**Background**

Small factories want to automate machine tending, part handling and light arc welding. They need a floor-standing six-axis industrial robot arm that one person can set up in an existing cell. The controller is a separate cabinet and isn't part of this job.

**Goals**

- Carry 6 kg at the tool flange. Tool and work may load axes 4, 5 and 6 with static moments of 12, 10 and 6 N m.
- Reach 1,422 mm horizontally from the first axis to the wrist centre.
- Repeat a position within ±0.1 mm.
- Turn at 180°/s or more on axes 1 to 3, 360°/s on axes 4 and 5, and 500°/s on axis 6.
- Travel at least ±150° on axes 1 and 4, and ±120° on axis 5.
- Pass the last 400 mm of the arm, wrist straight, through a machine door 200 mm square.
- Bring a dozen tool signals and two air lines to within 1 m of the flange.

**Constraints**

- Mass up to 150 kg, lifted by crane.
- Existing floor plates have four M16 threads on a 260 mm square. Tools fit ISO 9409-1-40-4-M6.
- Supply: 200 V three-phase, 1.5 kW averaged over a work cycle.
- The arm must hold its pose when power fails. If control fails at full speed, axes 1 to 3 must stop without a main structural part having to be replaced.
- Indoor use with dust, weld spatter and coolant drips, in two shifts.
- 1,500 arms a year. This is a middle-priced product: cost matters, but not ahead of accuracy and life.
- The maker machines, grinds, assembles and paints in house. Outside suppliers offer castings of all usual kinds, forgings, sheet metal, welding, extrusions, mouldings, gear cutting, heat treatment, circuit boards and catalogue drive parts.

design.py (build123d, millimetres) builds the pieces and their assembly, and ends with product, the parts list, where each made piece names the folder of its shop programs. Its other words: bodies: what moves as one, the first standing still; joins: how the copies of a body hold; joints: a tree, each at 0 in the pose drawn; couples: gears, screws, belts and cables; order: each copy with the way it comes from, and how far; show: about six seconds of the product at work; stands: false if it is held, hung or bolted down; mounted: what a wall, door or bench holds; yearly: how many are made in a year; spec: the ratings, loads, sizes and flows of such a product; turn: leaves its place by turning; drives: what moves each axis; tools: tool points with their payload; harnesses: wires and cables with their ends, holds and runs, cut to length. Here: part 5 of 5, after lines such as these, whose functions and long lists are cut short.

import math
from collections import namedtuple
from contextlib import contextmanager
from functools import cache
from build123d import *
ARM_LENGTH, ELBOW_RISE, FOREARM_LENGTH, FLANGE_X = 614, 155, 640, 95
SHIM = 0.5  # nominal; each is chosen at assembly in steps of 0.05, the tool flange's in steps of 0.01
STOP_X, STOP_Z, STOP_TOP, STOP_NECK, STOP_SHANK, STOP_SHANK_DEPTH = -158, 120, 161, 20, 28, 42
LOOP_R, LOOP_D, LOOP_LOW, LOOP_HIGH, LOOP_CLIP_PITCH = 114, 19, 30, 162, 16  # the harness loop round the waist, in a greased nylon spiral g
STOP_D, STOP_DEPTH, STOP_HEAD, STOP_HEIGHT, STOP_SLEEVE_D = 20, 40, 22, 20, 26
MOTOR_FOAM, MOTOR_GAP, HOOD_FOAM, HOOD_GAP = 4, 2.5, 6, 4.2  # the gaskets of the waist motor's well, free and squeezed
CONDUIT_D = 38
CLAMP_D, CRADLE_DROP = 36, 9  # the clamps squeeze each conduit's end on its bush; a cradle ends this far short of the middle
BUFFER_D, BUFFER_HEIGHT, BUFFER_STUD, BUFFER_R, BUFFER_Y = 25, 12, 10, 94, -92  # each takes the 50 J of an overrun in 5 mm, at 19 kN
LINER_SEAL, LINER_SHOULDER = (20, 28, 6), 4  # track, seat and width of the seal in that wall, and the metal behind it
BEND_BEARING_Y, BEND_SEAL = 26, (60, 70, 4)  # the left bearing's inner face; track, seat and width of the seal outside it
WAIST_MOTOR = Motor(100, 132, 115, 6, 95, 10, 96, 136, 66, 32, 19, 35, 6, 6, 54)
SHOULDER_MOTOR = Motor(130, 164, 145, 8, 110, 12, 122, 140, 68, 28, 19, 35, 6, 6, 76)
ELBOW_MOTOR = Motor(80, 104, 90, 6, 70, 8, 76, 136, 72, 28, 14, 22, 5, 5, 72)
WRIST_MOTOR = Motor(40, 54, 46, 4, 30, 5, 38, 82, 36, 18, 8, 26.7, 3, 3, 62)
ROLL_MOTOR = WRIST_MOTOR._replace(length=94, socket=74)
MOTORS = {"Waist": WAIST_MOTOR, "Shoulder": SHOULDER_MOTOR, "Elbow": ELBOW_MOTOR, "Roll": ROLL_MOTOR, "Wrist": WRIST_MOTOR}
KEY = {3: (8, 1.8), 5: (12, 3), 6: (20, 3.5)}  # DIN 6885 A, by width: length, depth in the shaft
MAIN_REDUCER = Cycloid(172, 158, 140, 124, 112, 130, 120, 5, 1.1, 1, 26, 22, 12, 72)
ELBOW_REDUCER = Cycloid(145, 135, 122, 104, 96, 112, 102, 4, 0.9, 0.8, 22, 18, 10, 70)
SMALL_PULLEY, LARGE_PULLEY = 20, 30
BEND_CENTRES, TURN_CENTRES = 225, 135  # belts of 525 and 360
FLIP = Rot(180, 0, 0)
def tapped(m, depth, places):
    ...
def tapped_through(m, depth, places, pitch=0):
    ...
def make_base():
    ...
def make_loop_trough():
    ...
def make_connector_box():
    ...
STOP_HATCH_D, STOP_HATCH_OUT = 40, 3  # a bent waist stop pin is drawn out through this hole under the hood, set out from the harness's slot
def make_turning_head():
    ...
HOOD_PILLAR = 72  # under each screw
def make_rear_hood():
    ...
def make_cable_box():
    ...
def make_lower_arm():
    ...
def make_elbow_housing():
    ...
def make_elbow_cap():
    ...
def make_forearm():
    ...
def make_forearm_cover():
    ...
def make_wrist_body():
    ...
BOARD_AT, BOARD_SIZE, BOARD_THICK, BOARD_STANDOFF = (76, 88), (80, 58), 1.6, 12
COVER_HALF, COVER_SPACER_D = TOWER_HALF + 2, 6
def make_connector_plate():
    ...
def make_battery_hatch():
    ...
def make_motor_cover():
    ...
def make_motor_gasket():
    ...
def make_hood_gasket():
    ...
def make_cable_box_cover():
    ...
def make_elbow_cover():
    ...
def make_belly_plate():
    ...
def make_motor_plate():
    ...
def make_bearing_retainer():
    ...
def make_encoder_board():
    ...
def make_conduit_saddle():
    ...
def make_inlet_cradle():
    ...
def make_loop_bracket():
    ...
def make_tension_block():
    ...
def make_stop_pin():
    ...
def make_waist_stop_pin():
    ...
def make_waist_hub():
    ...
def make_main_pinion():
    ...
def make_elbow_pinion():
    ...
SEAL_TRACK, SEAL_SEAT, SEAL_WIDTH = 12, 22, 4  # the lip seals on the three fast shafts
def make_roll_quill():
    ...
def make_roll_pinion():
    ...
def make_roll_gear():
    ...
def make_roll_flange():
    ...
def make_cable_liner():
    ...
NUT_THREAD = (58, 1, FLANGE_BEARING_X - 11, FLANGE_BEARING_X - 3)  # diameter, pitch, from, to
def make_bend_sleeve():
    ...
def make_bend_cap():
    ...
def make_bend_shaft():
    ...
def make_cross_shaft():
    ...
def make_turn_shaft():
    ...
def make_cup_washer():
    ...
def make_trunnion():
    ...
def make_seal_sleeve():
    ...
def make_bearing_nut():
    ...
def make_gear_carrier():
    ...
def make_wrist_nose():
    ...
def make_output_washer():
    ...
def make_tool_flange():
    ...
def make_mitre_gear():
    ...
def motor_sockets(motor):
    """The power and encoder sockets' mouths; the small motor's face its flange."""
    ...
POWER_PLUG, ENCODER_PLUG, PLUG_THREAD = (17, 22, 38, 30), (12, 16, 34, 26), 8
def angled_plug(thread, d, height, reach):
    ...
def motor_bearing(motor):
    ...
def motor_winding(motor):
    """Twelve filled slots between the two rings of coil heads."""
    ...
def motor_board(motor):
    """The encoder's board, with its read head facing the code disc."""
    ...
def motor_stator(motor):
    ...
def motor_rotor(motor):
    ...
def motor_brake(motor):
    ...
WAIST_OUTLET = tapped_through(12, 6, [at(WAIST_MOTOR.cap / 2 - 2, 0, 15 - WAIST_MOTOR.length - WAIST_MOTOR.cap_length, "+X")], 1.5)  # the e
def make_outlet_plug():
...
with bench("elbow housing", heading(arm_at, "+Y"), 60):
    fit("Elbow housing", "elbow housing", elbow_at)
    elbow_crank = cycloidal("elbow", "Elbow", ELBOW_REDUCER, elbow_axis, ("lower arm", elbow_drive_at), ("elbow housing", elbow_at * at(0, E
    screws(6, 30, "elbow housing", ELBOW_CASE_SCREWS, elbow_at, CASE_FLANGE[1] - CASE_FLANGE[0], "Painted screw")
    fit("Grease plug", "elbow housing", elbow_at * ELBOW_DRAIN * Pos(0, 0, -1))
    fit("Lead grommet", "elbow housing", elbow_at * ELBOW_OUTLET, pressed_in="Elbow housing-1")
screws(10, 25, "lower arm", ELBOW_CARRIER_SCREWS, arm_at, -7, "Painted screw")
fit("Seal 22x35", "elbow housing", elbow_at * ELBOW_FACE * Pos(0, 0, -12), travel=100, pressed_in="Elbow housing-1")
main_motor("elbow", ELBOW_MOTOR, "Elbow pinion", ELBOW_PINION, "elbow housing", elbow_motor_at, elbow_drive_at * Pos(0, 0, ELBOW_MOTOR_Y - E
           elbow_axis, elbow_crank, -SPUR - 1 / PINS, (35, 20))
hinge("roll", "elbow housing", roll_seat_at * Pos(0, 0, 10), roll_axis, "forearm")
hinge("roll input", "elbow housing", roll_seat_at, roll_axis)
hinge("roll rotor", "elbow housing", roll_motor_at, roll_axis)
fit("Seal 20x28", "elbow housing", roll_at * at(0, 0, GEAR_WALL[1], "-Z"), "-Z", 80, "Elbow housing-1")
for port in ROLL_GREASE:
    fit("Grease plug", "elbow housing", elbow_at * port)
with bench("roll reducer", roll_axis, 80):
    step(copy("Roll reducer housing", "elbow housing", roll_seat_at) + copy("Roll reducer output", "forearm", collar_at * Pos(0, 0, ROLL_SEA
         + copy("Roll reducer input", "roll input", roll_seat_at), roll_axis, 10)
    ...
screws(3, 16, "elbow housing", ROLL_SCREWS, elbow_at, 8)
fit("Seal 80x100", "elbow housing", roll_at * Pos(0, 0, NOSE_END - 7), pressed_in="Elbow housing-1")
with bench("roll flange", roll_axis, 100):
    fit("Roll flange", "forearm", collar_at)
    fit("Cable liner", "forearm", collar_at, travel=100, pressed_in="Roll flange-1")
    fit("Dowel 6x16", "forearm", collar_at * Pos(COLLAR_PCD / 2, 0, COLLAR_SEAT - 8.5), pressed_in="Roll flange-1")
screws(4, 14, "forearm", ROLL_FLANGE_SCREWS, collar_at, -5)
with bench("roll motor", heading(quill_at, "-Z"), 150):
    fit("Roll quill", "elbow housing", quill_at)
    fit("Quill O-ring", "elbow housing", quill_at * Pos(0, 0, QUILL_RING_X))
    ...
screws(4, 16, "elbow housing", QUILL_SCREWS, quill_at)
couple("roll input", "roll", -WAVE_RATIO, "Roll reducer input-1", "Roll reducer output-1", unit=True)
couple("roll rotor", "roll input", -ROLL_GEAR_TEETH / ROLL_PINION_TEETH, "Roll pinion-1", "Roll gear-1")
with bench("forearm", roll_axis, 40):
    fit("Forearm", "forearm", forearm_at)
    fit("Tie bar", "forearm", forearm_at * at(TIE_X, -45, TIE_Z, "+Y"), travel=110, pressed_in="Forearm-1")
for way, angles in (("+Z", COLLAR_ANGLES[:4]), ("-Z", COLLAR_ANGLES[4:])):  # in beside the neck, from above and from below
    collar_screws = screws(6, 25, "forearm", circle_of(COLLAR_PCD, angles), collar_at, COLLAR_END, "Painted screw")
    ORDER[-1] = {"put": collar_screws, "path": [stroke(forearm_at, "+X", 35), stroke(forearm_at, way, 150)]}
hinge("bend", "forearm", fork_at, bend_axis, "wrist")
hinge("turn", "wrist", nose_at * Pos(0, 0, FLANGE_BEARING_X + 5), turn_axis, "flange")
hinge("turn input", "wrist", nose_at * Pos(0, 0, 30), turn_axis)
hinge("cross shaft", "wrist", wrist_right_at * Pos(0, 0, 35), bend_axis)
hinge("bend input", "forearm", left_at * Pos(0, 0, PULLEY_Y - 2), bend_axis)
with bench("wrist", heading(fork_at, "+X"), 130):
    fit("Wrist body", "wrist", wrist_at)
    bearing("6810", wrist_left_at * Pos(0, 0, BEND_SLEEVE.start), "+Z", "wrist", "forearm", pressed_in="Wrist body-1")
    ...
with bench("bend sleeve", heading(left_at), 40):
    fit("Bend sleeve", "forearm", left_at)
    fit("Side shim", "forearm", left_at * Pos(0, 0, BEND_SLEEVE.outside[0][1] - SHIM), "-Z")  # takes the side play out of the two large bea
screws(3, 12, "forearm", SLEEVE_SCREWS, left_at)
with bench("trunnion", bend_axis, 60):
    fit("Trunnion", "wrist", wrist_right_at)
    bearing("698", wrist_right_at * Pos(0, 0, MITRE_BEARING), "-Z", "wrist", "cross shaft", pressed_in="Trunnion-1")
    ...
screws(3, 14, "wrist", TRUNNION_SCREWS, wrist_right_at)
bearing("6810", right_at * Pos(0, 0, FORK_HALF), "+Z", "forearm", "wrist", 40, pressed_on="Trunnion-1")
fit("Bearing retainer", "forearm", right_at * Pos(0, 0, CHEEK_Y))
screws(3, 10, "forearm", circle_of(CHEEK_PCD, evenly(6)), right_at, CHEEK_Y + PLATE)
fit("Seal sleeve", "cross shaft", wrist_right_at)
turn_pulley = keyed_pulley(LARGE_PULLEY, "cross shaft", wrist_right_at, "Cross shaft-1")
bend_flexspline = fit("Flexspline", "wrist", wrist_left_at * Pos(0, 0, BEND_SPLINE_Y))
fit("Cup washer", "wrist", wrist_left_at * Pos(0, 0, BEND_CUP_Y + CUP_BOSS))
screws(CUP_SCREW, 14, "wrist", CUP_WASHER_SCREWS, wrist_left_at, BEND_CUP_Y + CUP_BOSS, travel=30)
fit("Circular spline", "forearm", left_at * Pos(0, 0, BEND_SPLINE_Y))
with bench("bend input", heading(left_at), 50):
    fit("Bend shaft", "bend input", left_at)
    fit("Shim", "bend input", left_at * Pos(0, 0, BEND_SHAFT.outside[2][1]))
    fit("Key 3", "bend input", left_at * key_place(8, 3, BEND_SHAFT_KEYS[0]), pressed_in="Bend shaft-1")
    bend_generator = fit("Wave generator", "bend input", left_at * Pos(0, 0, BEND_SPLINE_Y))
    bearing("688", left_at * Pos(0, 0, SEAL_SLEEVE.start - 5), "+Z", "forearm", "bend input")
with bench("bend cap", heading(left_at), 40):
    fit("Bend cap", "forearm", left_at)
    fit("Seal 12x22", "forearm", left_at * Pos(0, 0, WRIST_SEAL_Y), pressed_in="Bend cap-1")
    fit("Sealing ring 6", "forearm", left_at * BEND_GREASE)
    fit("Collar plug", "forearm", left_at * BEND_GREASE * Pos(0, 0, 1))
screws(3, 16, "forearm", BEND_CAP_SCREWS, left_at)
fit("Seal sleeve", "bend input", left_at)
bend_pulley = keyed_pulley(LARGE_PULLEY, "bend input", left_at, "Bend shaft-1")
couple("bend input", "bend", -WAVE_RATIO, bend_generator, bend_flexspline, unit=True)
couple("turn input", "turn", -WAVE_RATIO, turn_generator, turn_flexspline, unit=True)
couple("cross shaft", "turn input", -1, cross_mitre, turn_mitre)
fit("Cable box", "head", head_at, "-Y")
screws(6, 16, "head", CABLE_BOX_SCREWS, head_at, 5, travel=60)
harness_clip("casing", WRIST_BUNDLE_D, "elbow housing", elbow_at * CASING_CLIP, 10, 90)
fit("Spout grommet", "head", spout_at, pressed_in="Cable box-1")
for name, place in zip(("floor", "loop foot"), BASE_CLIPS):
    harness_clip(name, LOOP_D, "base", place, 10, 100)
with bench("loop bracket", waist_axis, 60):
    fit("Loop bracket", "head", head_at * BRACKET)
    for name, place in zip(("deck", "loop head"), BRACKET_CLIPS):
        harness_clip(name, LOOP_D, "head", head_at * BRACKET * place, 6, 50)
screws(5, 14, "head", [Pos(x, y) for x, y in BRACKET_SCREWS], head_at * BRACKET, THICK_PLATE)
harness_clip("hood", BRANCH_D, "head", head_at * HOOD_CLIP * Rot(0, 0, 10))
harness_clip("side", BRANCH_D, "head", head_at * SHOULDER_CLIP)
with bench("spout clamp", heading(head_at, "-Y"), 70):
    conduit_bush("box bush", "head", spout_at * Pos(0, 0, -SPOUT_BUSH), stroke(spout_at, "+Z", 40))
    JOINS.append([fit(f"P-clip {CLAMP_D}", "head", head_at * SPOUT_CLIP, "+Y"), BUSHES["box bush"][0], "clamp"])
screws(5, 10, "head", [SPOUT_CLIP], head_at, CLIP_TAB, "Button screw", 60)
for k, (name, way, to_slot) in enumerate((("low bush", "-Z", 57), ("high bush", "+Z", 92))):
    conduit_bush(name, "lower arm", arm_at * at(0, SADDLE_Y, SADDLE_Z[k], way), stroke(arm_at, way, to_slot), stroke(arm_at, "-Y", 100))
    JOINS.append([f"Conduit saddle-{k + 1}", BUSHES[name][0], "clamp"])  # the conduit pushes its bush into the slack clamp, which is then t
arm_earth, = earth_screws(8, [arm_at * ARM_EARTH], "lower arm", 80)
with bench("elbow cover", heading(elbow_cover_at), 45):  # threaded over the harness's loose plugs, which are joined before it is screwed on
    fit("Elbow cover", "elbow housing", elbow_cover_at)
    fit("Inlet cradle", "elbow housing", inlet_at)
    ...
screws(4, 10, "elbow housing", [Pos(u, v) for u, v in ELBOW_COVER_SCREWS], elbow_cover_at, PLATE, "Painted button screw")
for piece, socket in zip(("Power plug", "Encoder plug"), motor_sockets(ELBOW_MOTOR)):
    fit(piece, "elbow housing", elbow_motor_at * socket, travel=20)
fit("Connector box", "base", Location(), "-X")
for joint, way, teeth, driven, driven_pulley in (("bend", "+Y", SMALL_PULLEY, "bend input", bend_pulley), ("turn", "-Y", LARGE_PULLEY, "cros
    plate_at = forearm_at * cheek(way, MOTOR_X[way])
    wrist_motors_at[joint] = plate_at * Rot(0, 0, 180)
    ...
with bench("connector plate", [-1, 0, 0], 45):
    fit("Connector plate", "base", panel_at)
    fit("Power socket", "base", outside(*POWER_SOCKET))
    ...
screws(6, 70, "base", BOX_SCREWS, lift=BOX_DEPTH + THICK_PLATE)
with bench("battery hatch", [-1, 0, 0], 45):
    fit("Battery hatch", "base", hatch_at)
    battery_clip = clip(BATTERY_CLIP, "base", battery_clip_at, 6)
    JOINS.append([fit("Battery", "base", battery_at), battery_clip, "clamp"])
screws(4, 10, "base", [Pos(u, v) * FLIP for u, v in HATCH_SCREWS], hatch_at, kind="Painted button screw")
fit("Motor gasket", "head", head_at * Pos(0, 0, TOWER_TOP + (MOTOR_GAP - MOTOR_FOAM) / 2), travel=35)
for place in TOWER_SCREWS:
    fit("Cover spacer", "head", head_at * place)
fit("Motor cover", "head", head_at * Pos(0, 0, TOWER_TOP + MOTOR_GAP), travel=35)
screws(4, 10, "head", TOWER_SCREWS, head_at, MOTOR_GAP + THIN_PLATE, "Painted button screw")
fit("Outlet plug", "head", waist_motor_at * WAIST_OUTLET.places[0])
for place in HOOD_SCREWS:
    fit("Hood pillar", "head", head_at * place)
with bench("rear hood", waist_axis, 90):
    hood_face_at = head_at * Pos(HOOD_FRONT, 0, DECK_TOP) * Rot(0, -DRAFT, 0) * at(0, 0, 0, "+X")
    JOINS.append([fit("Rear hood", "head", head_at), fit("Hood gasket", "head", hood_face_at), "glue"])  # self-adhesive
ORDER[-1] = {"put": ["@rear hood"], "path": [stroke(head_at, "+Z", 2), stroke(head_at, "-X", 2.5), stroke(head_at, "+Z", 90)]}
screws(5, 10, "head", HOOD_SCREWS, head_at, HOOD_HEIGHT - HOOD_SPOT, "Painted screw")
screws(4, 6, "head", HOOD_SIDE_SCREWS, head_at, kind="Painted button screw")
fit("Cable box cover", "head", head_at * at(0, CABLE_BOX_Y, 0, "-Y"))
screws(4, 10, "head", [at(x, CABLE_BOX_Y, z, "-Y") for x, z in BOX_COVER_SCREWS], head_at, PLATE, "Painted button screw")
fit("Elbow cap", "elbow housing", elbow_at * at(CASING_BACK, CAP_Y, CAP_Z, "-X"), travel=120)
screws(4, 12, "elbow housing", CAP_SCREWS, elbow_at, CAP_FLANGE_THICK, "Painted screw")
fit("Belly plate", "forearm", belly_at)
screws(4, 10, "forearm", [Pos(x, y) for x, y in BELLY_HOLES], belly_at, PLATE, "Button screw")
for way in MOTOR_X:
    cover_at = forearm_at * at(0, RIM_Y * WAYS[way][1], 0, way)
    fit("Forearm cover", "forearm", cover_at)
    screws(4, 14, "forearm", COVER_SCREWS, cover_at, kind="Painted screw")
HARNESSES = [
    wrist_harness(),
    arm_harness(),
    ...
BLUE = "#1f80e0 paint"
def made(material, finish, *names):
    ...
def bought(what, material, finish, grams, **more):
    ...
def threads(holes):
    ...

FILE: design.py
def stud(d, pitch, length, place=Location()):
    return [{"male": True, "d": d, "pitch": pitch, "from": point(place), "to": point(place, z=-length)}]


def motor_pieces(size, rating, grams):
    motor, what = MOTORS[size], f"AC servo motor 200 V {rating}, with 24 V holding brake and absolute encoder"
    power, encoder = (stud(plug[0], 1, PLUG_THREAD, socket * FLIP) if motor is ELBOW_MOTOR else [] for plug, socket in zip((POWER_PLUG, ENCODER_PLUG), motor_sockets(motor)))
    return {f"{size} motor stator": bought(what, "steel", "black paint", round(0.47 * grams), threads=power),
            f"{size} motor winding": bought(what, "copper", "copper", round(0.13 * grams)),
            f"{size} motor bearing": bought(what, "bearing steel", "ground steel", round(0.009 * grams)),
            f"{size} motor board": bought(what, "FR4", "green plastic", round(motor.cap / 12)),
            f"{size} motor rotor": bought(what, "steel", "bright steel", round(0.2 * grams), threads=threads(tapped(motor.tap, 2.8 * motor.tap, [Pos(0, 0, motor.reach)]))),
            f"{size} motor brake": bought(what, "steel", "zinc steel", round(0.15 * grams)),
            f"{size} motor encoder": bought(what, "PBT-GF30", "black plastic", round(0.03 * grams), threads=threads(WAIST_OUTLET) if motor is WAIST_MOTOR else encoder)}


def reducer_pieces(size, reducer, what, case, carrier, disc, crank, main_bearing, **case_more):
    return {f"{size} reducer case": bought(what, "alloy steel", BLUE, case, **case_more),
            f"{size} reducer carrier": bought(what, "alloy steel", "grey steel", carrier, threads=threads(carrier_threads(reducer))),
            f"{size} reducer disc": bought(what, "bearing steel", "ground steel", disc),
            f"{size} reducer crankshaft": bought(what, "bearing steel", "bright steel", crank),
            f"{size} reducer bearing": bought(what, "bearing steel", "ground steel", main_bearing)}


CUP_SET = "strain wave reducer CSF-17-50-2A with keyed hub and two pin holes, 50 to 1, 16 N m"
HOLLOW_UNIT = "strain wave reducer SHF-20-50-2UH with hollow shaft 21, ordered with two pin holes 6 H7 in its output, 50 to 1, 25 N m"
PIECES = {
    **made("cast iron", BLUE, "Base"),
    **made("ductile iron", BLUE, "Turning head"),
    **made("aluminium A356", BLUE, "Connector box", "Rear hood", "Cable box", "Lower arm", "Elbow housing", "Elbow cap", "Forearm", "Forearm cover", "Wrist body"),
    **made("mild steel S235", BLUE, "Connector plate", "Battery hatch", "Motor cover", "Cable box cover", "Elbow cover"),
    **made("mild steel S235", "black paint", "Belly plate"),
    **made("mild steel S235", "zinc steel", "Motor plate", "Bearing retainer", "Tension block", "Loop bracket", "Waist stop pin"),
    **made("aluminium 6061-T6", "aluminium", "Roll quill", "Bend cap", "Gear carrier"),
    **made("aluminium 6061-T6", BLUE, "Wrist nose", "Conduit saddle", "Inlet cradle"),
    **made("steel C45", "bright steel", "Waist hub", "Roll flange", "Bend sleeve", "Bend shaft", "Cross shaft", "Turn shaft", "Trunnion", "Cup washer", "Output washer", "Bearing nut"),
    **made("alloy steel 42CrMo4", BLUE, "Stop pin"),
    **made("HDPE", "white plastic", "Loop trough"),
    **made("foam", "black rubber", "Motor gasket", "Hood gasket"),  # closed-cell nitrile
    **made("steel C45", "blackened steel", "Tool flange"),
    **made("case-hardening steel 16MnCr5", "ground steel", "Main pinion", "Elbow pinion", "Roll pinion", "Roll gear", "Seal sleeve", "Cable liner"),
    **made("FR4", "green plastic", "Encoder board"),
    **motor_pieces("Waist", "1.0 kW, 3.18 N m, 5.7 A", 5500),
    **motor_pieces("Shoulder", "1.3 kW, 4.1 N m, 7.6 A", 7700),
    **motor_pieces("Elbow", "0.6 kW, 1.91 N m, 3.8 A", 2900),
    **motor_pieces("Roll", "150 W, 0.477 N m, 1.3 A", 750),
    **motor_pieces("Wrist", "100 W, 0.318 N m, 0.9 A", 650),
    **reducer_pieces("Main", MAIN_REDUCER, "two-stage cycloidal reducer size 42, 121 to 1, 412 N m", 2600, 2300, 380, 260, 170, threads=threads(MAIN_CASE_THREADS)),
    **reducer_pieces("Elbow", ELBOW_REDUCER, "two-stage cycloidal reducer size 20, 121 to 1, 167 N m", 1800, 1650, 280, 180, 130),
    "Roll reducer housing": bought(HOLLOW_UNIT, "alloy steel", "grey steel", 938),
    "Roll reducer output": bought(HOLLOW_UNIT, "bearing steel", "bright steel", 276, threads=threads(ROLL_OUTPUT_THREADS)),
    "Roll reducer input": bought(HOLLOW_UNIT, "alloy steel", "bright steel", 120, threads=threads(ROLL_INPUT_THREADS)),
    "Circular spline": bought(CUP_SET, "cast iron", "grey steel", 75),
    "Flexspline": bought(CUP_SET, "alloy steel", "bright steel", 30),
    "Wave generator": bought(CUP_SET, "bearing steel", "bright steel", 45),
    "Mitre gear": bought("mitre gear module 1, 25 teeth, hardened, flanks ground, bore 8, keyway", "alloy steel", "ground steel", 30),
    "Roll coupling": bought("flexible servo coupling 20 x 28, clamp hubs, bores 8 with keyways, 2 N m", "aluminium", "aluminium", 18),
    "Pulley 20": bought("timing pulley HTD 3M, 20 teeth, 9 mm belt, bore 8, keyway", "aluminium", "aluminium", 9),
    "Pulley 30": bought("timing pulley HTD 3M, 30 teeth, 9 mm belt, bore 8, keyway", "aluminium", "aluminium", 20),
    "Bend belt": bought("timing belt round-tooth 3 mm, 9 wide, endless, 525 long, 175 teeth", "rubber", "black rubber", 10, flexible=True),
    "Turn belt": bought("timing belt round-tooth 3 mm, 9 wide, endless, 360 long, 120 teeth", "rubber", "black rubber", 7, flexible=True),
    **{f"Bearing {name} {ring} ring": {"bought": f"BEARING {name}"} for name in ("688", "698", "6800") for ring in ("outer", "inner")},
    **{f"Bearing MR105 {ring} ring": bought("miniature ball bearing MR105, 5 x 10 x 4", "bearing steel", "ground steel", grams) for ring, grams in (("outer", 0.9), ("inner", 0.4))},
    **{f"Bearing 6810 {ring} ring": bought("thin section bearing 50 x 65 x 7, radial, sealed, 6.1 kN", "bearing steel", "ground steel", grams) for ring, grams in (("outer", 30), ("inner", 21))},
    **{f"Bearing 3010 {ring} ring": bought("crossed roller bearing RB3010, bore 30, outside 55, 10 wide, preloaded", "bearing steel", "ground steel", grams) for ring, grams in (("outer", 66), ("inner", 33))},
    **{f"Seal {bore}x{outer}": bought(f"rotary shaft seal {bore} x {outer} x {width}, type A, nbr", "rubber", "black rubber", grams)
       for bore, outer, width, grams in ((*LINER_SEAL, 4), (22, 35, 7, 9), (30, 47, 7, 16), (50, 62, 5, 12), (*BEND_SEAL, 9), (80, 100, 7, 40))},
    "Seal 12x22": bought("rotary shaft seal 12 x 22 x 4, springless, fkm", "rubber", "black rubber", 2),
    "Quill O-ring": {"bought": "ORING 26x2"},
    "Main O-ring": {"bought": "ORING 136x2"},
    "Elbow O-ring": {"bought": "ORING 118x2"},
    "Face O-ring": {"bought": "ORING 42x2"},
    "Vent O-ring": {"bought": "ORING 8x2"},
    **{f"Sealing ring {m}": bought(f"flat sealing ring DIN 7603 {m} x {m + 4} x 1, copper, for M{m}", "copper", "copper", 0.4) for m in (5, 6)},
    "Shim": bought(f"shim ring 8 x 14 x {SHIM}, steel, DIN 988", "steel", "bright steel", 0.4),
    "Side shim": bought(f"shim ring 50 x 55 x {SHIM}, steel", "steel", "bright steel", 1.6),
    "Flange shim": bought(f"shim ring 30 x 37 x {SHIM}, steel", "steel", "bright steel", 1.4),
    "Serrated washer": bought("serrated lock washer DIN 6798 A 5.3", "spring steel", "zinc steel", 0.25),
    "Earth bar": bought("earth terminal bar, 10 ways to 6 mm2, two M5 fixing holes", "brass", "brass", 71),
    **{f"Key {width}": bought(f"parallel key DIN6885 A {width} x {width} x {KEY[width][0]}, steel C45", "steel C45", "bright steel", grams) for width, grams in ((3, 0.5), (5, 2), (6, 5))},
    **{f"Dowel {size}": {"bought": f"ISO2338 {size}"} for size in ("3x8", "3x12", "6x16")},
    "Tie bar": {"bought": "ISO2338 8x90"},
    "End washer": bought("large washer 3.2 x 12 x 1", "steel", "zinc steel", 0.8),
    "Board spacer": bought(f"hexagon standoff M3 x {BOARD_STANDOFF}, male-female", "brass", "nickel", 2.2, threads=stud(3, 0.5, 3) + threads(tapped_through(3, 6, [Pos(0, 0, BOARD_STANDOFF)]))),
    "Hood pillar": bought(f"hexagon standoff M5 x {HOOD_PILLAR}, male-female", "steel", "zinc steel", 31, threads=stud(5, 0.8, 7) + threads(tapped_through(5, 10, [Pos(0, 0, HOOD_PILLAR)]))),
    "Cover spacer": bought(f"spacer 4.2 x {COVER_SPACER_D} x {MOTOR_GAP}", "brass", "nickel", 0.3),
    "Outlet plug": bought("blanking plug M12x1.5 with seal", "PA6", "black plastic", 4, threads=stud(12, 1.5, 5)),
    "Deck plug": bought(f"blanking plug for a {STOP_HATCH_D} hole", "rubber", "black rubber", 7.5),
    "Wrist plug": bought("screw plug M6, 5 long, steel, hexagon socket 3", "steel", "zinc steel", 1, threads=stud(6, 1, 5)),
    "Collar plug": bought("screw plug with collar M6, 5 long, steel, hexagon socket 3", "steel", "zinc steel", 2.6, threads=stud(6, 1, 5)),
    "Grease plug": bought("taper screw plug DIN906 M8x1, steel, hexagon socket 4", "steel", BLUE, 2.5, threads=stud(8, 1, 8)),
    "Large grease plug": bought("taper screw plug DIN906 M10x1, steel, hexagon socket 5", "steel", BLUE, 4, threads=stud(10, 1, 8)),
    "Push-in fitting": bought("push-in fitting M6, 6 mm tube, straight", "brass", "nickel", 11, threads=stud(6, 1, 5)),
    "Air bulkhead": bought("push-in bulkhead union M12x1, 6 mm tube, 10 bar", "brass", BLUE, 22, threads=stud(12, 1, 8)),
    "Grease bulkhead": bought("bulkhead grease nipple M12x1, 6 mm tube", "brass", "nickel", 20, threads=stud(12, 1, 8)),
    "Power socket": bought("heavy-duty connector, bulkhead housing 10 B with 42-pole insert and PE contact, 250 V 10 A", "aluminium", "grey paint", 210),
    "Signal socket": bought("circular panel socket M23, 19 pins, M20x1.5, 60 V 7 A", "brass", "nickel", 65, threads=stud(20, 1.5, ROUND_SOCKET_IN)),
    "User socket": bought("circular panel socket, 16 poles, M20x1, 60 V 3 A", "aluminium", "black paint", 35, threads=stud(20, 1, ROUND_SOCKET_IN)),
    "Socket cap": bought("dust cap for a circular socket 28", "rubber", "black plastic", 14),
    "Stop sleeve": bought("polyurethane sleeve 21 x 26 x 20, 90 Shore A", "rubber", "blue plastic", 4.4),
    "Waist stop sleeve": bought("polyurethane sleeve 19 x 26 x 20, 90 Shore A", "rubber", "blue plastic", 5.9),
    "Buffer": bought(f"stop buffer {BUFFER_D} x {BUFFER_HEIGHT} with M6 stud, polyurethane 95 Shore A", "rubber", "black rubber", 13, threads=stud(6, 1, BUFFER_STUD)),
    "Battery": bought("lithium thionyl chloride cell ER6V 3.6 V 2000 mAh, with lead", "steel", "blue plastic", 16),
    "Spout grommet": bought("conduit grommet 38 for a 43 hole, 6 wall", "rubber", "black rubber", 7),
    "Conduit bush": bought("slit cable bush 38 x 24 for a 15 mm bundle", "rubber", "black rubber", 27),
    **{piece: bought(f"angled circular plug M{plug[0]}, {poles}", "PBT-GF30", "black plastic", grams, threads=threads(tapped_through(plug[0], PLUG_THREAD + 1, [FLIP], 1)))
       for piece, plug, poles, grams in (("Power plug", POWER_PLUG, "7 poles, 630 V 14 A", 20), ("Encoder plug", ENCODER_PLUG, "8 poles, 30 V 2 A", 9))},
    "Lead grommet": bought("sleeve grommet 12 for a 16 hole", "rubber", "black rubber", 2),
    **{f"P-clip {d}": bought(f"cushioned loop clip for a {d} mm bundle, M5 screw", "steel", "zinc steel", 3 + d // 2) for d in (WRIST_BUNDLE_D, BRANCH_D, LOOP_D, CLAMP_D)},
    f"P-clip {BATTERY_CLIP}": bought(f"nylon P-clip {BATTERY_CLIP}, M5 screw", "PA6", "white plastic", 2, flexible=True),
    **{piece: {"bought": f"{kind} M{m}x{length}", "finish": BLUE if "Painted" in piece else "zinc steel" if "Earth" in piece else "blackened steel"}
       for piece, (kind, m, length) in SCREWS.items()},
}
for piece, male in (("Bearing nut", True), ("Wrist nose", False)):
    PIECES[piece]["threads"] = [{"male": male, "d": NUT_THREAD[0], "pitch": NUT_THREAD[1], "from": [0, 0, NUT_THREAD[2]], "to": [0, 0, NUT_THREAD[3]]}]


def copies(piece, shape):
    return [place * shape for place in PLACES[piece]]


if __name__ == "__main__":
    assembly = Compound(children=[
        *copies("Base", make_base()),  # Base
        *copies("Turning head", make_turning_head()),  # Turning head
        *copies("Connector box", make_connector_box()),  # Connector box
        *copies("Rear hood", make_rear_hood()),  # Rear hood
        *copies("Cable box", make_cable_box()),  # Cable box
        *copies("Lower arm", make_lower_arm()),  # Lower arm
        *copies("Elbow housing", make_elbow_housing()),  # Elbow housing
        *copies("Elbow cap", make_elbow_cap()),  # Elbow cap
        *copies("Forearm", make_forearm()),  # Forearm
        *copies("Forearm cover", make_forearm_cover()),  # Forearm cover
        *copies("Wrist body", make_wrist_body()),  # Wrist body
        *copies("Connector plate", make_connector_plate()),  # Connector plate
        *copies("Battery hatch", make_battery_hatch()),  # Battery hatch
        *copies("Motor cover", make_motor_cover()),  # Motor cover
        *copies("Motor gasket", make_motor_gasket()),  # Motor gasket
        *copies("Hood gasket", make_hood_gasket()),  # Hood gasket
        *copies("Loop trough", make_loop_trough()),  # Loop trough
        *copies("Cable box cover", make_cable_box_cover()),  # Cable box cover
        *copies("Elbow cover", make_elbow_cover()),  # Elbow cover
        *copies("Belly plate", make_belly_plate()),  # Belly plate
        *copies("Motor plate", make_motor_plate()),  # Motor plate
        *copies("Bearing retainer", make_bearing_retainer()),  # Bearing retainer
        *copies("Tension block", make_tension_block()),  # Tension block
        *copies("Conduit saddle", make_conduit_saddle()),  # Conduit saddle
        *copies("Inlet cradle", make_inlet_cradle()),  # Inlet cradle
        *copies("Loop bracket", make_loop_bracket()),  # Loop bracket
        *copies("Roll quill", make_roll_quill()),  # Roll quill
        *copies("Bend cap", make_bend_cap()),  # Bend cap
        *copies("Gear carrier", make_gear_carrier()),  # Gear carrier
        *copies("Wrist nose", make_wrist_nose()),  # Wrist nose
        *copies("Waist hub", make_waist_hub()),  # Waist hub
        *copies("Roll flange", make_roll_flange()),  # Roll flange
        *copies("Bend sleeve", make_bend_sleeve()),  # Bend sleeve
        *copies("Bend shaft", make_bend_shaft()),  # Bend shaft
        *copies("Trunnion", make_trunnion()),  # Trunnion
        *copies("Cup washer", make_cup_washer()),  # Cup washer

        *copies("Output washer", make_output_washer()),  # Output washer
        *copies("Cross shaft", make_cross_shaft()),  # Cross shaft
        *copies("Turn shaft", make_turn_shaft()),  # Turn shaft
        *copies("Bearing nut", make_bearing_nut()),  # Bearing nut
        *copies("Stop pin", make_stop_pin()),  # Stop pin
        *copies("Waist stop pin", make_waist_stop_pin()),  # Waist stop pin
        *copies("Tool flange", make_tool_flange()),  # Tool flange
        *copies("Main pinion", make_main_pinion()),  # Main pinion
        *copies("Elbow pinion", make_elbow_pinion()),  # Elbow pinion
        *copies("Roll pinion", make_roll_pinion()),  # Roll pinion
        *copies("Roll gear", make_roll_gear()),  # Roll gear
        *copies("Seal sleeve", make_seal_sleeve()),  # Seal sleeve
        *copies("Cable liner", make_cable_liner()),  # Cable liner
        *copies("Encoder board", make_encoder_board()),  # Encoder board
        *copies("Waist motor stator", motor_stator(WAIST_MOTOR)),  # Waist motor stator
        *copies("Waist motor winding", motor_winding(WAIST_MOTOR)),  # Waist motor winding
        *copies("Waist motor bearing", motor_bearing(WAIST_MOTOR)),  # Waist motor bearing
        *copies("Waist motor board", motor_board(WAIST_MOTOR)),  # Waist motor board
        *copies("Waist motor rotor", motor_rotor(WAIST_MOTOR)),  # Waist motor rotor
        *copies("Waist motor brake", motor_brake(WAIST_MOTOR)),  # Waist motor brake
        *copies("Waist motor encoder", motor_encoder(WAIST_MOTOR)),  # Waist motor encoder
        *copies("Shoulder motor stator", motor_stator(SHOULDER_MOTOR)),  # Shoulder motor stator
        *copies("Shoulder motor winding", motor_winding(SHOULDER_MOTOR)),  # Shoulder motor winding
        *copies("Shoulder motor bearing", motor_bearing(SHOULDER_MOTOR)),  # Shoulder motor bearing
        *copies("Shoulder motor board", motor_board(SHOULDER_MOTOR)),  # Shoulder motor board
        *copies("Shoulder motor rotor", motor_rotor(SHOULDER_MOTOR)),  # Shoulder motor rotor
        *copies("Shoulder motor brake", motor_brake(SHOULDER_MOTOR)),  # Shoulder motor brake
        *copies("Shoulder motor encoder", motor_encoder(SHOULDER_MOTOR)),  # Shoulder motor encoder
        *copies("Elbow motor stator", motor_stator(ELBOW_MOTOR)),  # Elbow motor stator
        *copies("Elbow motor winding", motor_winding(ELBOW_MOTOR)),  # Elbow motor winding
        *copies("Elbow motor bearing", motor_bearing(ELBOW_MOTOR)),  # Elbow motor bearing
        *copies("Elbow motor board", motor_board(ELBOW_MOTOR)),  # Elbow motor board
        *copies("Elbow motor rotor", motor_rotor(ELBOW_MOTOR)),  # Elbow motor rotor
        *copies("Elbow motor brake", motor_brake(ELBOW_MOTOR)),  # Elbow motor brake
        *copies("Elbow motor encoder", motor_encoder(ELBOW_MOTOR)),  # Elbow motor encoder
        *copies("Roll motor stator", motor_stator(ROLL_MOTOR)),  # Roll motor stator
        *copies("Roll motor winding", motor_winding(ROLL_MOTOR)),  # Roll motor winding
        *copies("Roll motor bearing", motor_bearing(ROLL_MOTOR)),  # Roll motor bearing
        *copies("Roll motor board", motor_board(ROLL_MOTOR)),  # Roll motor board
        *copies("Roll motor rotor", motor_rotor(ROLL_MOTOR)),  # Roll motor rotor
        *copies("Roll motor brake", motor_brake(ROLL_MOTOR)),  # Roll motor brake
        *copies("Roll motor encoder", motor_encoder(ROLL_MOTOR)),  # Roll motor encoder
        *copies("Wrist motor stator", motor_stator(WRIST_MOTOR)),  # Wrist motor stator
        *copies("Wrist motor winding", motor_winding(WRIST_MOTOR)),  # Wrist motor winding
        *copies("Wrist motor bearing", motor_bearing(WRIST_MOTOR)),  # Wrist motor bearing
        *copies("Wrist motor board", motor_board(WRIST_MOTOR)),  # Wrist motor board
        *copies("Wrist motor rotor", motor_rotor(WRIST_MOTOR)),  # Wrist motor rotor
        *copies("Wrist motor brake", motor_brake(WRIST_MOTOR)),  # Wrist motor brake
        *copies("Wrist motor encoder", motor_encoder(WRIST_MOTOR)),  # Wrist motor encoder
        *copies("Main reducer case", reducer_case(MAIN_REDUCER)),  # Main reducer case
        *copies("Main reducer carrier", reducer_carrier(MAIN_REDUCER)),  # Main reducer carrier
        *copies("Main reducer disc", reducer_disc(MAIN_REDUCER)),  # Main reducer disc
        *copies("Main reducer crankshaft", reducer_crank(MAIN_REDUCER)),  # Main reducer crankshaft
        *copies("Main reducer bearing", reducer_bearing(MAIN_REDUCER)),  # Main reducer bearing
        *copies("Elbow reducer case", reducer_case(ELBOW_REDUCER)),  # Elbow reducer case
        *copies("Elbow reducer carrier", reducer_carrier(ELBOW_REDUCER)),  # Elbow reducer carrier
        *copies("Elbow reducer disc", reducer_disc(ELBOW_REDUCER)),  # Elbow reducer disc
        *copies("Elbow reducer crankshaft", reducer_crank(ELBOW_REDUCER)),  # Elbow reducer crankshaft
        *copies("Elbow reducer bearing", reducer_bearing(ELBOW_REDUCER)),  # Elbow reducer bearing
        *copies("Roll reducer housing", make_roll_reducer_housing()),  # Roll reducer housing
        *copies("Roll reducer output", make_roll_reducer_output()),  # Roll reducer output
        *copies("Roll reducer input", make_roll_reducer_input()),  # Roll reducer input
        *copies("Circular spline", make_circular_spline()),  # Circular spline
        *copies("Flexspline", make_flexspline()),  # Flexspline
        *copies("Wave generator", make_wave_generator()),  # Wave generator
        *copies("Mitre gear", make_mitre_gear()),  # Mitre gear
        *copies("Roll coupling", make_roll_coupling()),  # Roll coupling
        *copies("Pulley 20", pulley(20)),  # Pulley 20
        *copies("Pulley 30", pulley(30)),  # Pulley 30
        *copies("Bend belt", belt(SMALL_PULLEY, BEND_CENTRES)),  # Bend belt
        *copies("Turn belt", belt(LARGE_PULLEY, TURN_CENTRES)),  # Turn belt
        *copies("Bearing MR105 outer ring", bearing_ring("MR105", outer=True)),  # Bearing MR105 outer ring
        *copies("Bearing MR105 inner ring", bearing_ring("MR105", outer=False)),  # Bearing MR105 inner ring
        *copies("Bearing 688 outer ring", bearing_ring("688", outer=True)),  # Bearing 688 outer ring
        *copies("Bearing 688 inner ring", bearing_ring("688", outer=False)),  # Bearing 688 inner ring
        *copies("Bearing 698 outer ring", bearing_ring("698", outer=True)),  # Bearing 698 outer ring
        *copies("Bearing 698 inner ring", bearing_ring("698", outer=False)),  # Bearing 698 inner ring
        *copies("Bearing 6800 outer ring", bearing_ring("6800", outer=True)),  # Bearing 6800 outer ring
        *copies("Bearing 6800 inner ring", bearing_ring("6800", outer=False)),  # Bearing 6800 inner ring
        *copies("Bearing 6810 outer ring", bearing_ring("6810", outer=True)),  # Bearing 6810 outer ring
        *copies("Bearing 6810 inner ring", bearing_ring("6810", outer=False)),  # Bearing 6810 inner ring
        *copies("Bearing 3010 outer ring", bearing_ring("3010", outer=True)),  # Bearing 3010 outer ring
        *copies("Bearing 3010 inner ring", bearing_ring("3010", outer=False)),  # Bearing 3010 inner ring
        *copies("Seal 12x22", shaft_seal(SEAL_TRACK, SEAL_SEAT, SEAL_WIDTH)),  # Seal 12x22
        *copies("Seal 20x28", shaft_seal(*LINER_SEAL)),  # Seal 20x28
        *copies("Seal 22x35", shaft_seal(22, 35, 7)),  # Seal 22x35
        *copies("Seal 30x47", shaft_seal(30, 47, 7)),  # Seal 30x47
        *copies("Seal 50x62", shaft_seal(50, 62, 5)),  # Seal 50x62
        *copies("Seal 60x70", shaft_seal(*BEND_SEAL)),  # Seal 60x70
        *copies("Seal 80x100", shaft_seal(80, 100, 7)),  # Seal 80x100
        *copies("Main O-ring", o_ring(136, 2)),  # Main O-ring
        *copies("Elbow O-ring", o_ring(118, 2)),  # Elbow O-ring
        *copies("Face O-ring", o_ring(42, 2)),  # Face O-ring
        *copies("Vent O-ring", o_ring(8, 2)),  # Vent O-ring
        *copies("Quill O-ring", o_ring(26, 2)),  # Quill O-ring
        *copies("Sealing ring 5", washer(5.2, 9)),  # Sealing ring 5
        *copies("Sealing ring 6", washer(6.2, 10)),  # Sealing ring 6
        *copies("Shim", washer(8, 14, SHIM)),  # Shim
        *copies("Side shim", washer(50, 55, SHIM)),  # Side shim
        *copies("Flange shim", washer(30, 37, SHIM)),  # Flange shim
        *copies("Serrated washer", make_serrated_washer()),  # Serrated washer
        *copies("Earth bar", make_earth_bar()),  # Earth bar
        *copies("Key 3", parallel_key(3)),  # Key 3
        *copies("Key 5", parallel_key(5)),  # Key 5
        *copies("Key 6", parallel_key(6)),  # Key 6
        *copies("Dowel 3x8", dowel(3, 8)),  # Dowel 3x8
        *copies("Dowel 3x12", dowel(3, 12)),  # Dowel 3x12
        *copies("Dowel 6x16", dowel(6, 16)),  # Dowel 6x16
        *copies("Tie bar", dowel(8, 90)),  # Tie bar
        *copies("End washer", washer(3.2, 12)),  # End washer
        *copies("Board spacer", standoff(3, 5.5, BOARD_STANDOFF, 3)),  # Board spacer
        *copies("Hood pillar", standoff(5, 8, HOOD_PILLAR, 7)),  # Hood pillar
        *copies("Cover spacer", washer(4.2, COVER_SPACER_D, MOTOR_GAP)),  # Cover spacer
        *copies("Outlet plug", make_outlet_plug()),  # Outlet plug
        *copies("Deck plug", make_deck_plug()),  # Deck plug
        *copies("Wrist plug", screw("ISO4026", 6, 5)),  # Wrist plug
        *copies("Collar plug", make_collar_plug()),  # Collar plug
        *copies("Grease plug", grease_plug(8)),  # Grease plug
        *copies("Large grease plug", grease_plug(10)),  # Large grease plug
        *copies("Push-in fitting", make_push_in_fitting()),  # Push-in fitting
        *copies("Air bulkhead", make_air_bulkhead()),  # Air bulkhead
        *copies("Grease bulkhead", make_grease_bulkhead()),  # Grease bulkhead
        *copies("Power socket", make_power_socket()),  # Power socket
        *copies("Signal socket", make_signal_socket()),  # Signal socket
        *copies("User socket", make_user_socket()),  # User socket
        *copies("Socket cap", make_socket_cap()),  # Socket cap
        *copies("Buffer", make_buffer()),  # Buffer
        *copies("Stop sleeve", stop_sleeve(STOP_HEAD)),  # Stop sleeve
        *copies("Waist stop sleeve", stop_sleeve(STOP_NECK)),  # Waist stop sleeve
        *copies("Battery", make_battery()),  # Battery
        *copies("Spout grommet", grommet(CONDUIT_D, CONDUIT_D + 5, 6)),  # Spout grommet
        *copies("Conduit bush", make_conduit_bush()),  # Conduit bush
        *copies("Power plug", angled_plug(*POWER_PLUG)),  # Power plug
        *copies("Encoder plug", angled_plug(*ENCODER_PLUG)),  # Encoder plug
        *copies("Lead grommet", make_lead_grommet()),  # Lead grommet
        *copies("P-clip 8", p_clip(8)),  # P-clip 8
        *copies("P-clip 14", p_clip(14, 1.3)),  # P-clip 14
        *copies("P-clip 15", p_clip(15)),  # P-clip 15
        *copies("P-clip 19", p_clip(19)),  # P-clip 19
        *copies("P-clip 36", p_clip(36)),  # P-clip 36
        *copies("Button screw M3x8", screw("ISO7380", 3, 8)),  # Button screw M3x8
        *copies("Button screw M4x10", screw("ISO7380", 4, 10)),  # Button screw M4x10
        *copies("Button screw M5x6", screw("ISO7380", 5, 6)),  # Button screw M5x6
        *copies("Button screw M5x8", screw("ISO7380", 5, 8)),  # Button screw M5x8
        *copies("Button screw M5x10", screw("ISO7380", 5, 10)),  # Button screw M5x10
        *copies("Earth screw M5x8", screw("ISO4762", 5, 8)),  # Earth screw M5x8
        *copies("Earth screw M5x20", screw("ISO4762", 5, 20)),  # Earth screw M5x20
        *copies("Painted button screw M4x6", screw("ISO7380", 4, 6)),  # Painted button screw M4x6
        *copies("Painted button screw M4x10", screw("ISO7380", 4, 10)),  # Painted button screw M4x10
        *copies("Painted button screw M5x30", screw("ISO7380", 5, 30)),  # Painted button screw M5x30
        *copies("Painted button screw M5x40", screw("ISO7380", 5, 40)),  # Painted button screw M5x40
        *copies("Painted button screw M6x8", screw("ISO7380", 6, 8)),  # Painted button screw M6x8
        *copies("Painted screw M4x12", screw("ISO4762", 4, 12)),  # Painted screw M4x12
        *copies("Painted screw M4x14", screw("ISO4762", 4, 14)),  # Painted screw M4x14
        *copies("Painted screw M5x10", screw("ISO4762", 5, 10)),  # Painted screw M5x10
        *copies("Painted screw M6x25", screw("ISO4762", 6, 25)),  # Painted screw M6x25
        *copies("Painted screw M6x30", screw("ISO4762", 6, 30)),  # Painted screw M6x30
        *copies("Painted screw M6x45", screw("ISO4762", 6, 45)),  # Painted screw M6x45
        *copies("Painted screw M10x25", screw("ISO4762", 10, 25)),  # Painted screw M10x25
        *copies("Screw M3x6", screw("ISO4762", 3, 6)),  # Screw M3x6
        *copies("Screw M3x10", screw("ISO4762", 3, 10)),  # Screw M3x10
        *copies("Screw M3x12", screw("ISO4762", 3, 12)),  # Screw M3x12
        *copies("Screw M3x14", screw("ISO4762", 3, 14)),  # Screw M3x14
        *copies("Screw M3x16", screw("ISO4762", 3, 16)),  # Screw M3x16
        *copies("Screw M3x20", screw("ISO4762", 3, 20)),  # Screw M3x20
        *copies("Screw M4x8", screw("ISO4762", 4, 8)),  # Screw M4x8
        *copies("Screw M4x10", screw("ISO4762", 4, 10)),  # Screw M4x10
        *copies("Screw M4x12", screw("ISO4762", 4, 12)),  # Screw M4x12
        *copies("Screw M4x14", screw("ISO4762", 4, 14)),  # Screw M4x14
        *copies("Screw M4x16", screw("ISO4762", 4, 16)),  # Screw M4x16
        *copies("Screw M5x14", screw("ISO4762", 5, 14)),  # Screw M5x14
        *copies("Screw M5x20", screw("ISO4762", 5, 20)),  # Screw M5x20
        *copies("Screw M5x35", screw("ISO4762", 5, 35)),  # Screw M5x35
        *copies("Screw M6x16", screw("ISO4762", 6, 16)),  # Screw M6x16
        *copies("Screw M6x20", screw("ISO4762", 6, 20)),  # Screw M6x20
        *copies("Screw M6x30", screw("ISO4762", 6, 30)),  # Screw M6x30
        *copies("Screw M6x70", screw("ISO4762", 6, 70)),  # Screw M6x70
        *copies("Screw M8x25", screw("ISO4762", 8, 25)),  # Screw M8x25
        *copies("Screw M8x35", screw("ISO4762", 8, 35)),  # Screw M8x35
        *copies("Screw M12x25", screw("ISO4762", 12, 25)),  # Screw M12x25
        *copies("Set screw M6x8", screw("ISO4026", 6, 8)),  # Set screw M6x8
    ])

product = {
    "name": "Six-axis industrial robot arm, 6 kg, 1422 mm",
    "yearly": 1500,
    "pieces": PIECES,
    "bodies": BODIES,
    "joins": JOINS,
    "joints": JOINTS,
    "couples": COUPLES,
    # Each rating is the lesser of the reducer's and of motor torque x ratio x efficiency (0.85 cycloidal, 0.7 strain wave).
    # The roll's sealed unit takes 0.36 N m at its input first: (0.477 x 1.6 - 0.36) x 50 x 0.85.
    "drives": [
        {"joint": "waist", "by": ["Waist motor stator-1", "Waist motor rotor-1"], "rated": 320, "peak": 970, "speed": 220, "brake": True},
        {"joint": "shoulder", "by": ["Shoulder motor stator-1", "Shoulder motor rotor-1"], "rated": 412, "peak": 1029, "speed": 200, "brake": True},
        {"joint": "elbow", "by": ["Elbow motor stator-1", "Elbow motor rotor-1"], "rated": 167, "peak": 412, "speed": 220, "brake": True},
        {"joint": "roll", "by": ["Roll motor stator-1", "Roll motor rotor-1"], "rated": 17, "peak": 52, "speed": 410, "brake": True},
        {"joint": "bend", "by": ["Wrist motor stator-1", "Wrist motor rotor-1"], "rated": 16, "peak": 34, "speed": 410, "brake": True},
        {"joint": "turn", "by": ["Wrist motor stator-2", "Wrist motor rotor-2"], "rated": 11, "peak": 33, "speed": 610, "brake": True, "with": "bend"},
    ],
    "tools": [{"on": "Tool flange-1", "at": point(flange_at, z=FLANGE_X), "payload_kg": 6}],
    "harnesses": HARNESSES,
    "order": ORDER,
    "stands": False,
    "mounted": ["Base-1"],
    "show": [
        {"move": {"waist": -60, "shoulder": 65, "elbow": -10, "bend": 25, "turn": 90}, "seconds": 1.5},
        {"move": {"waist": 0, "shoulder": 15, "elbow": 15, "roll": 90, "bend": 70, "turn": -90}, "seconds": 1.3},
        {"move": {"waist": 70, "shoulder": 55, "elbow": -5, "roll": 180, "bend": 120, "turn": -270}, "seconds": 1.5},
        {"move": {"waist": 0, "shoulder": 0, "elbow": 0, "roll": 0, "bend": 0, "turn": 0}, "seconds": 1.7},
    ],
    "spec": {"grams": 130000, "volts": 200, "watts": 1500, "mates": [["Tool flange-1", "PCD 40"], ["Base-1", "holes 260"]],
             "loads": [{"on": "Tool flange-1", "newtons": 60, "way": [0, 0, -1], "at": point(flange_at, z=FLANGE_X)}]},
}
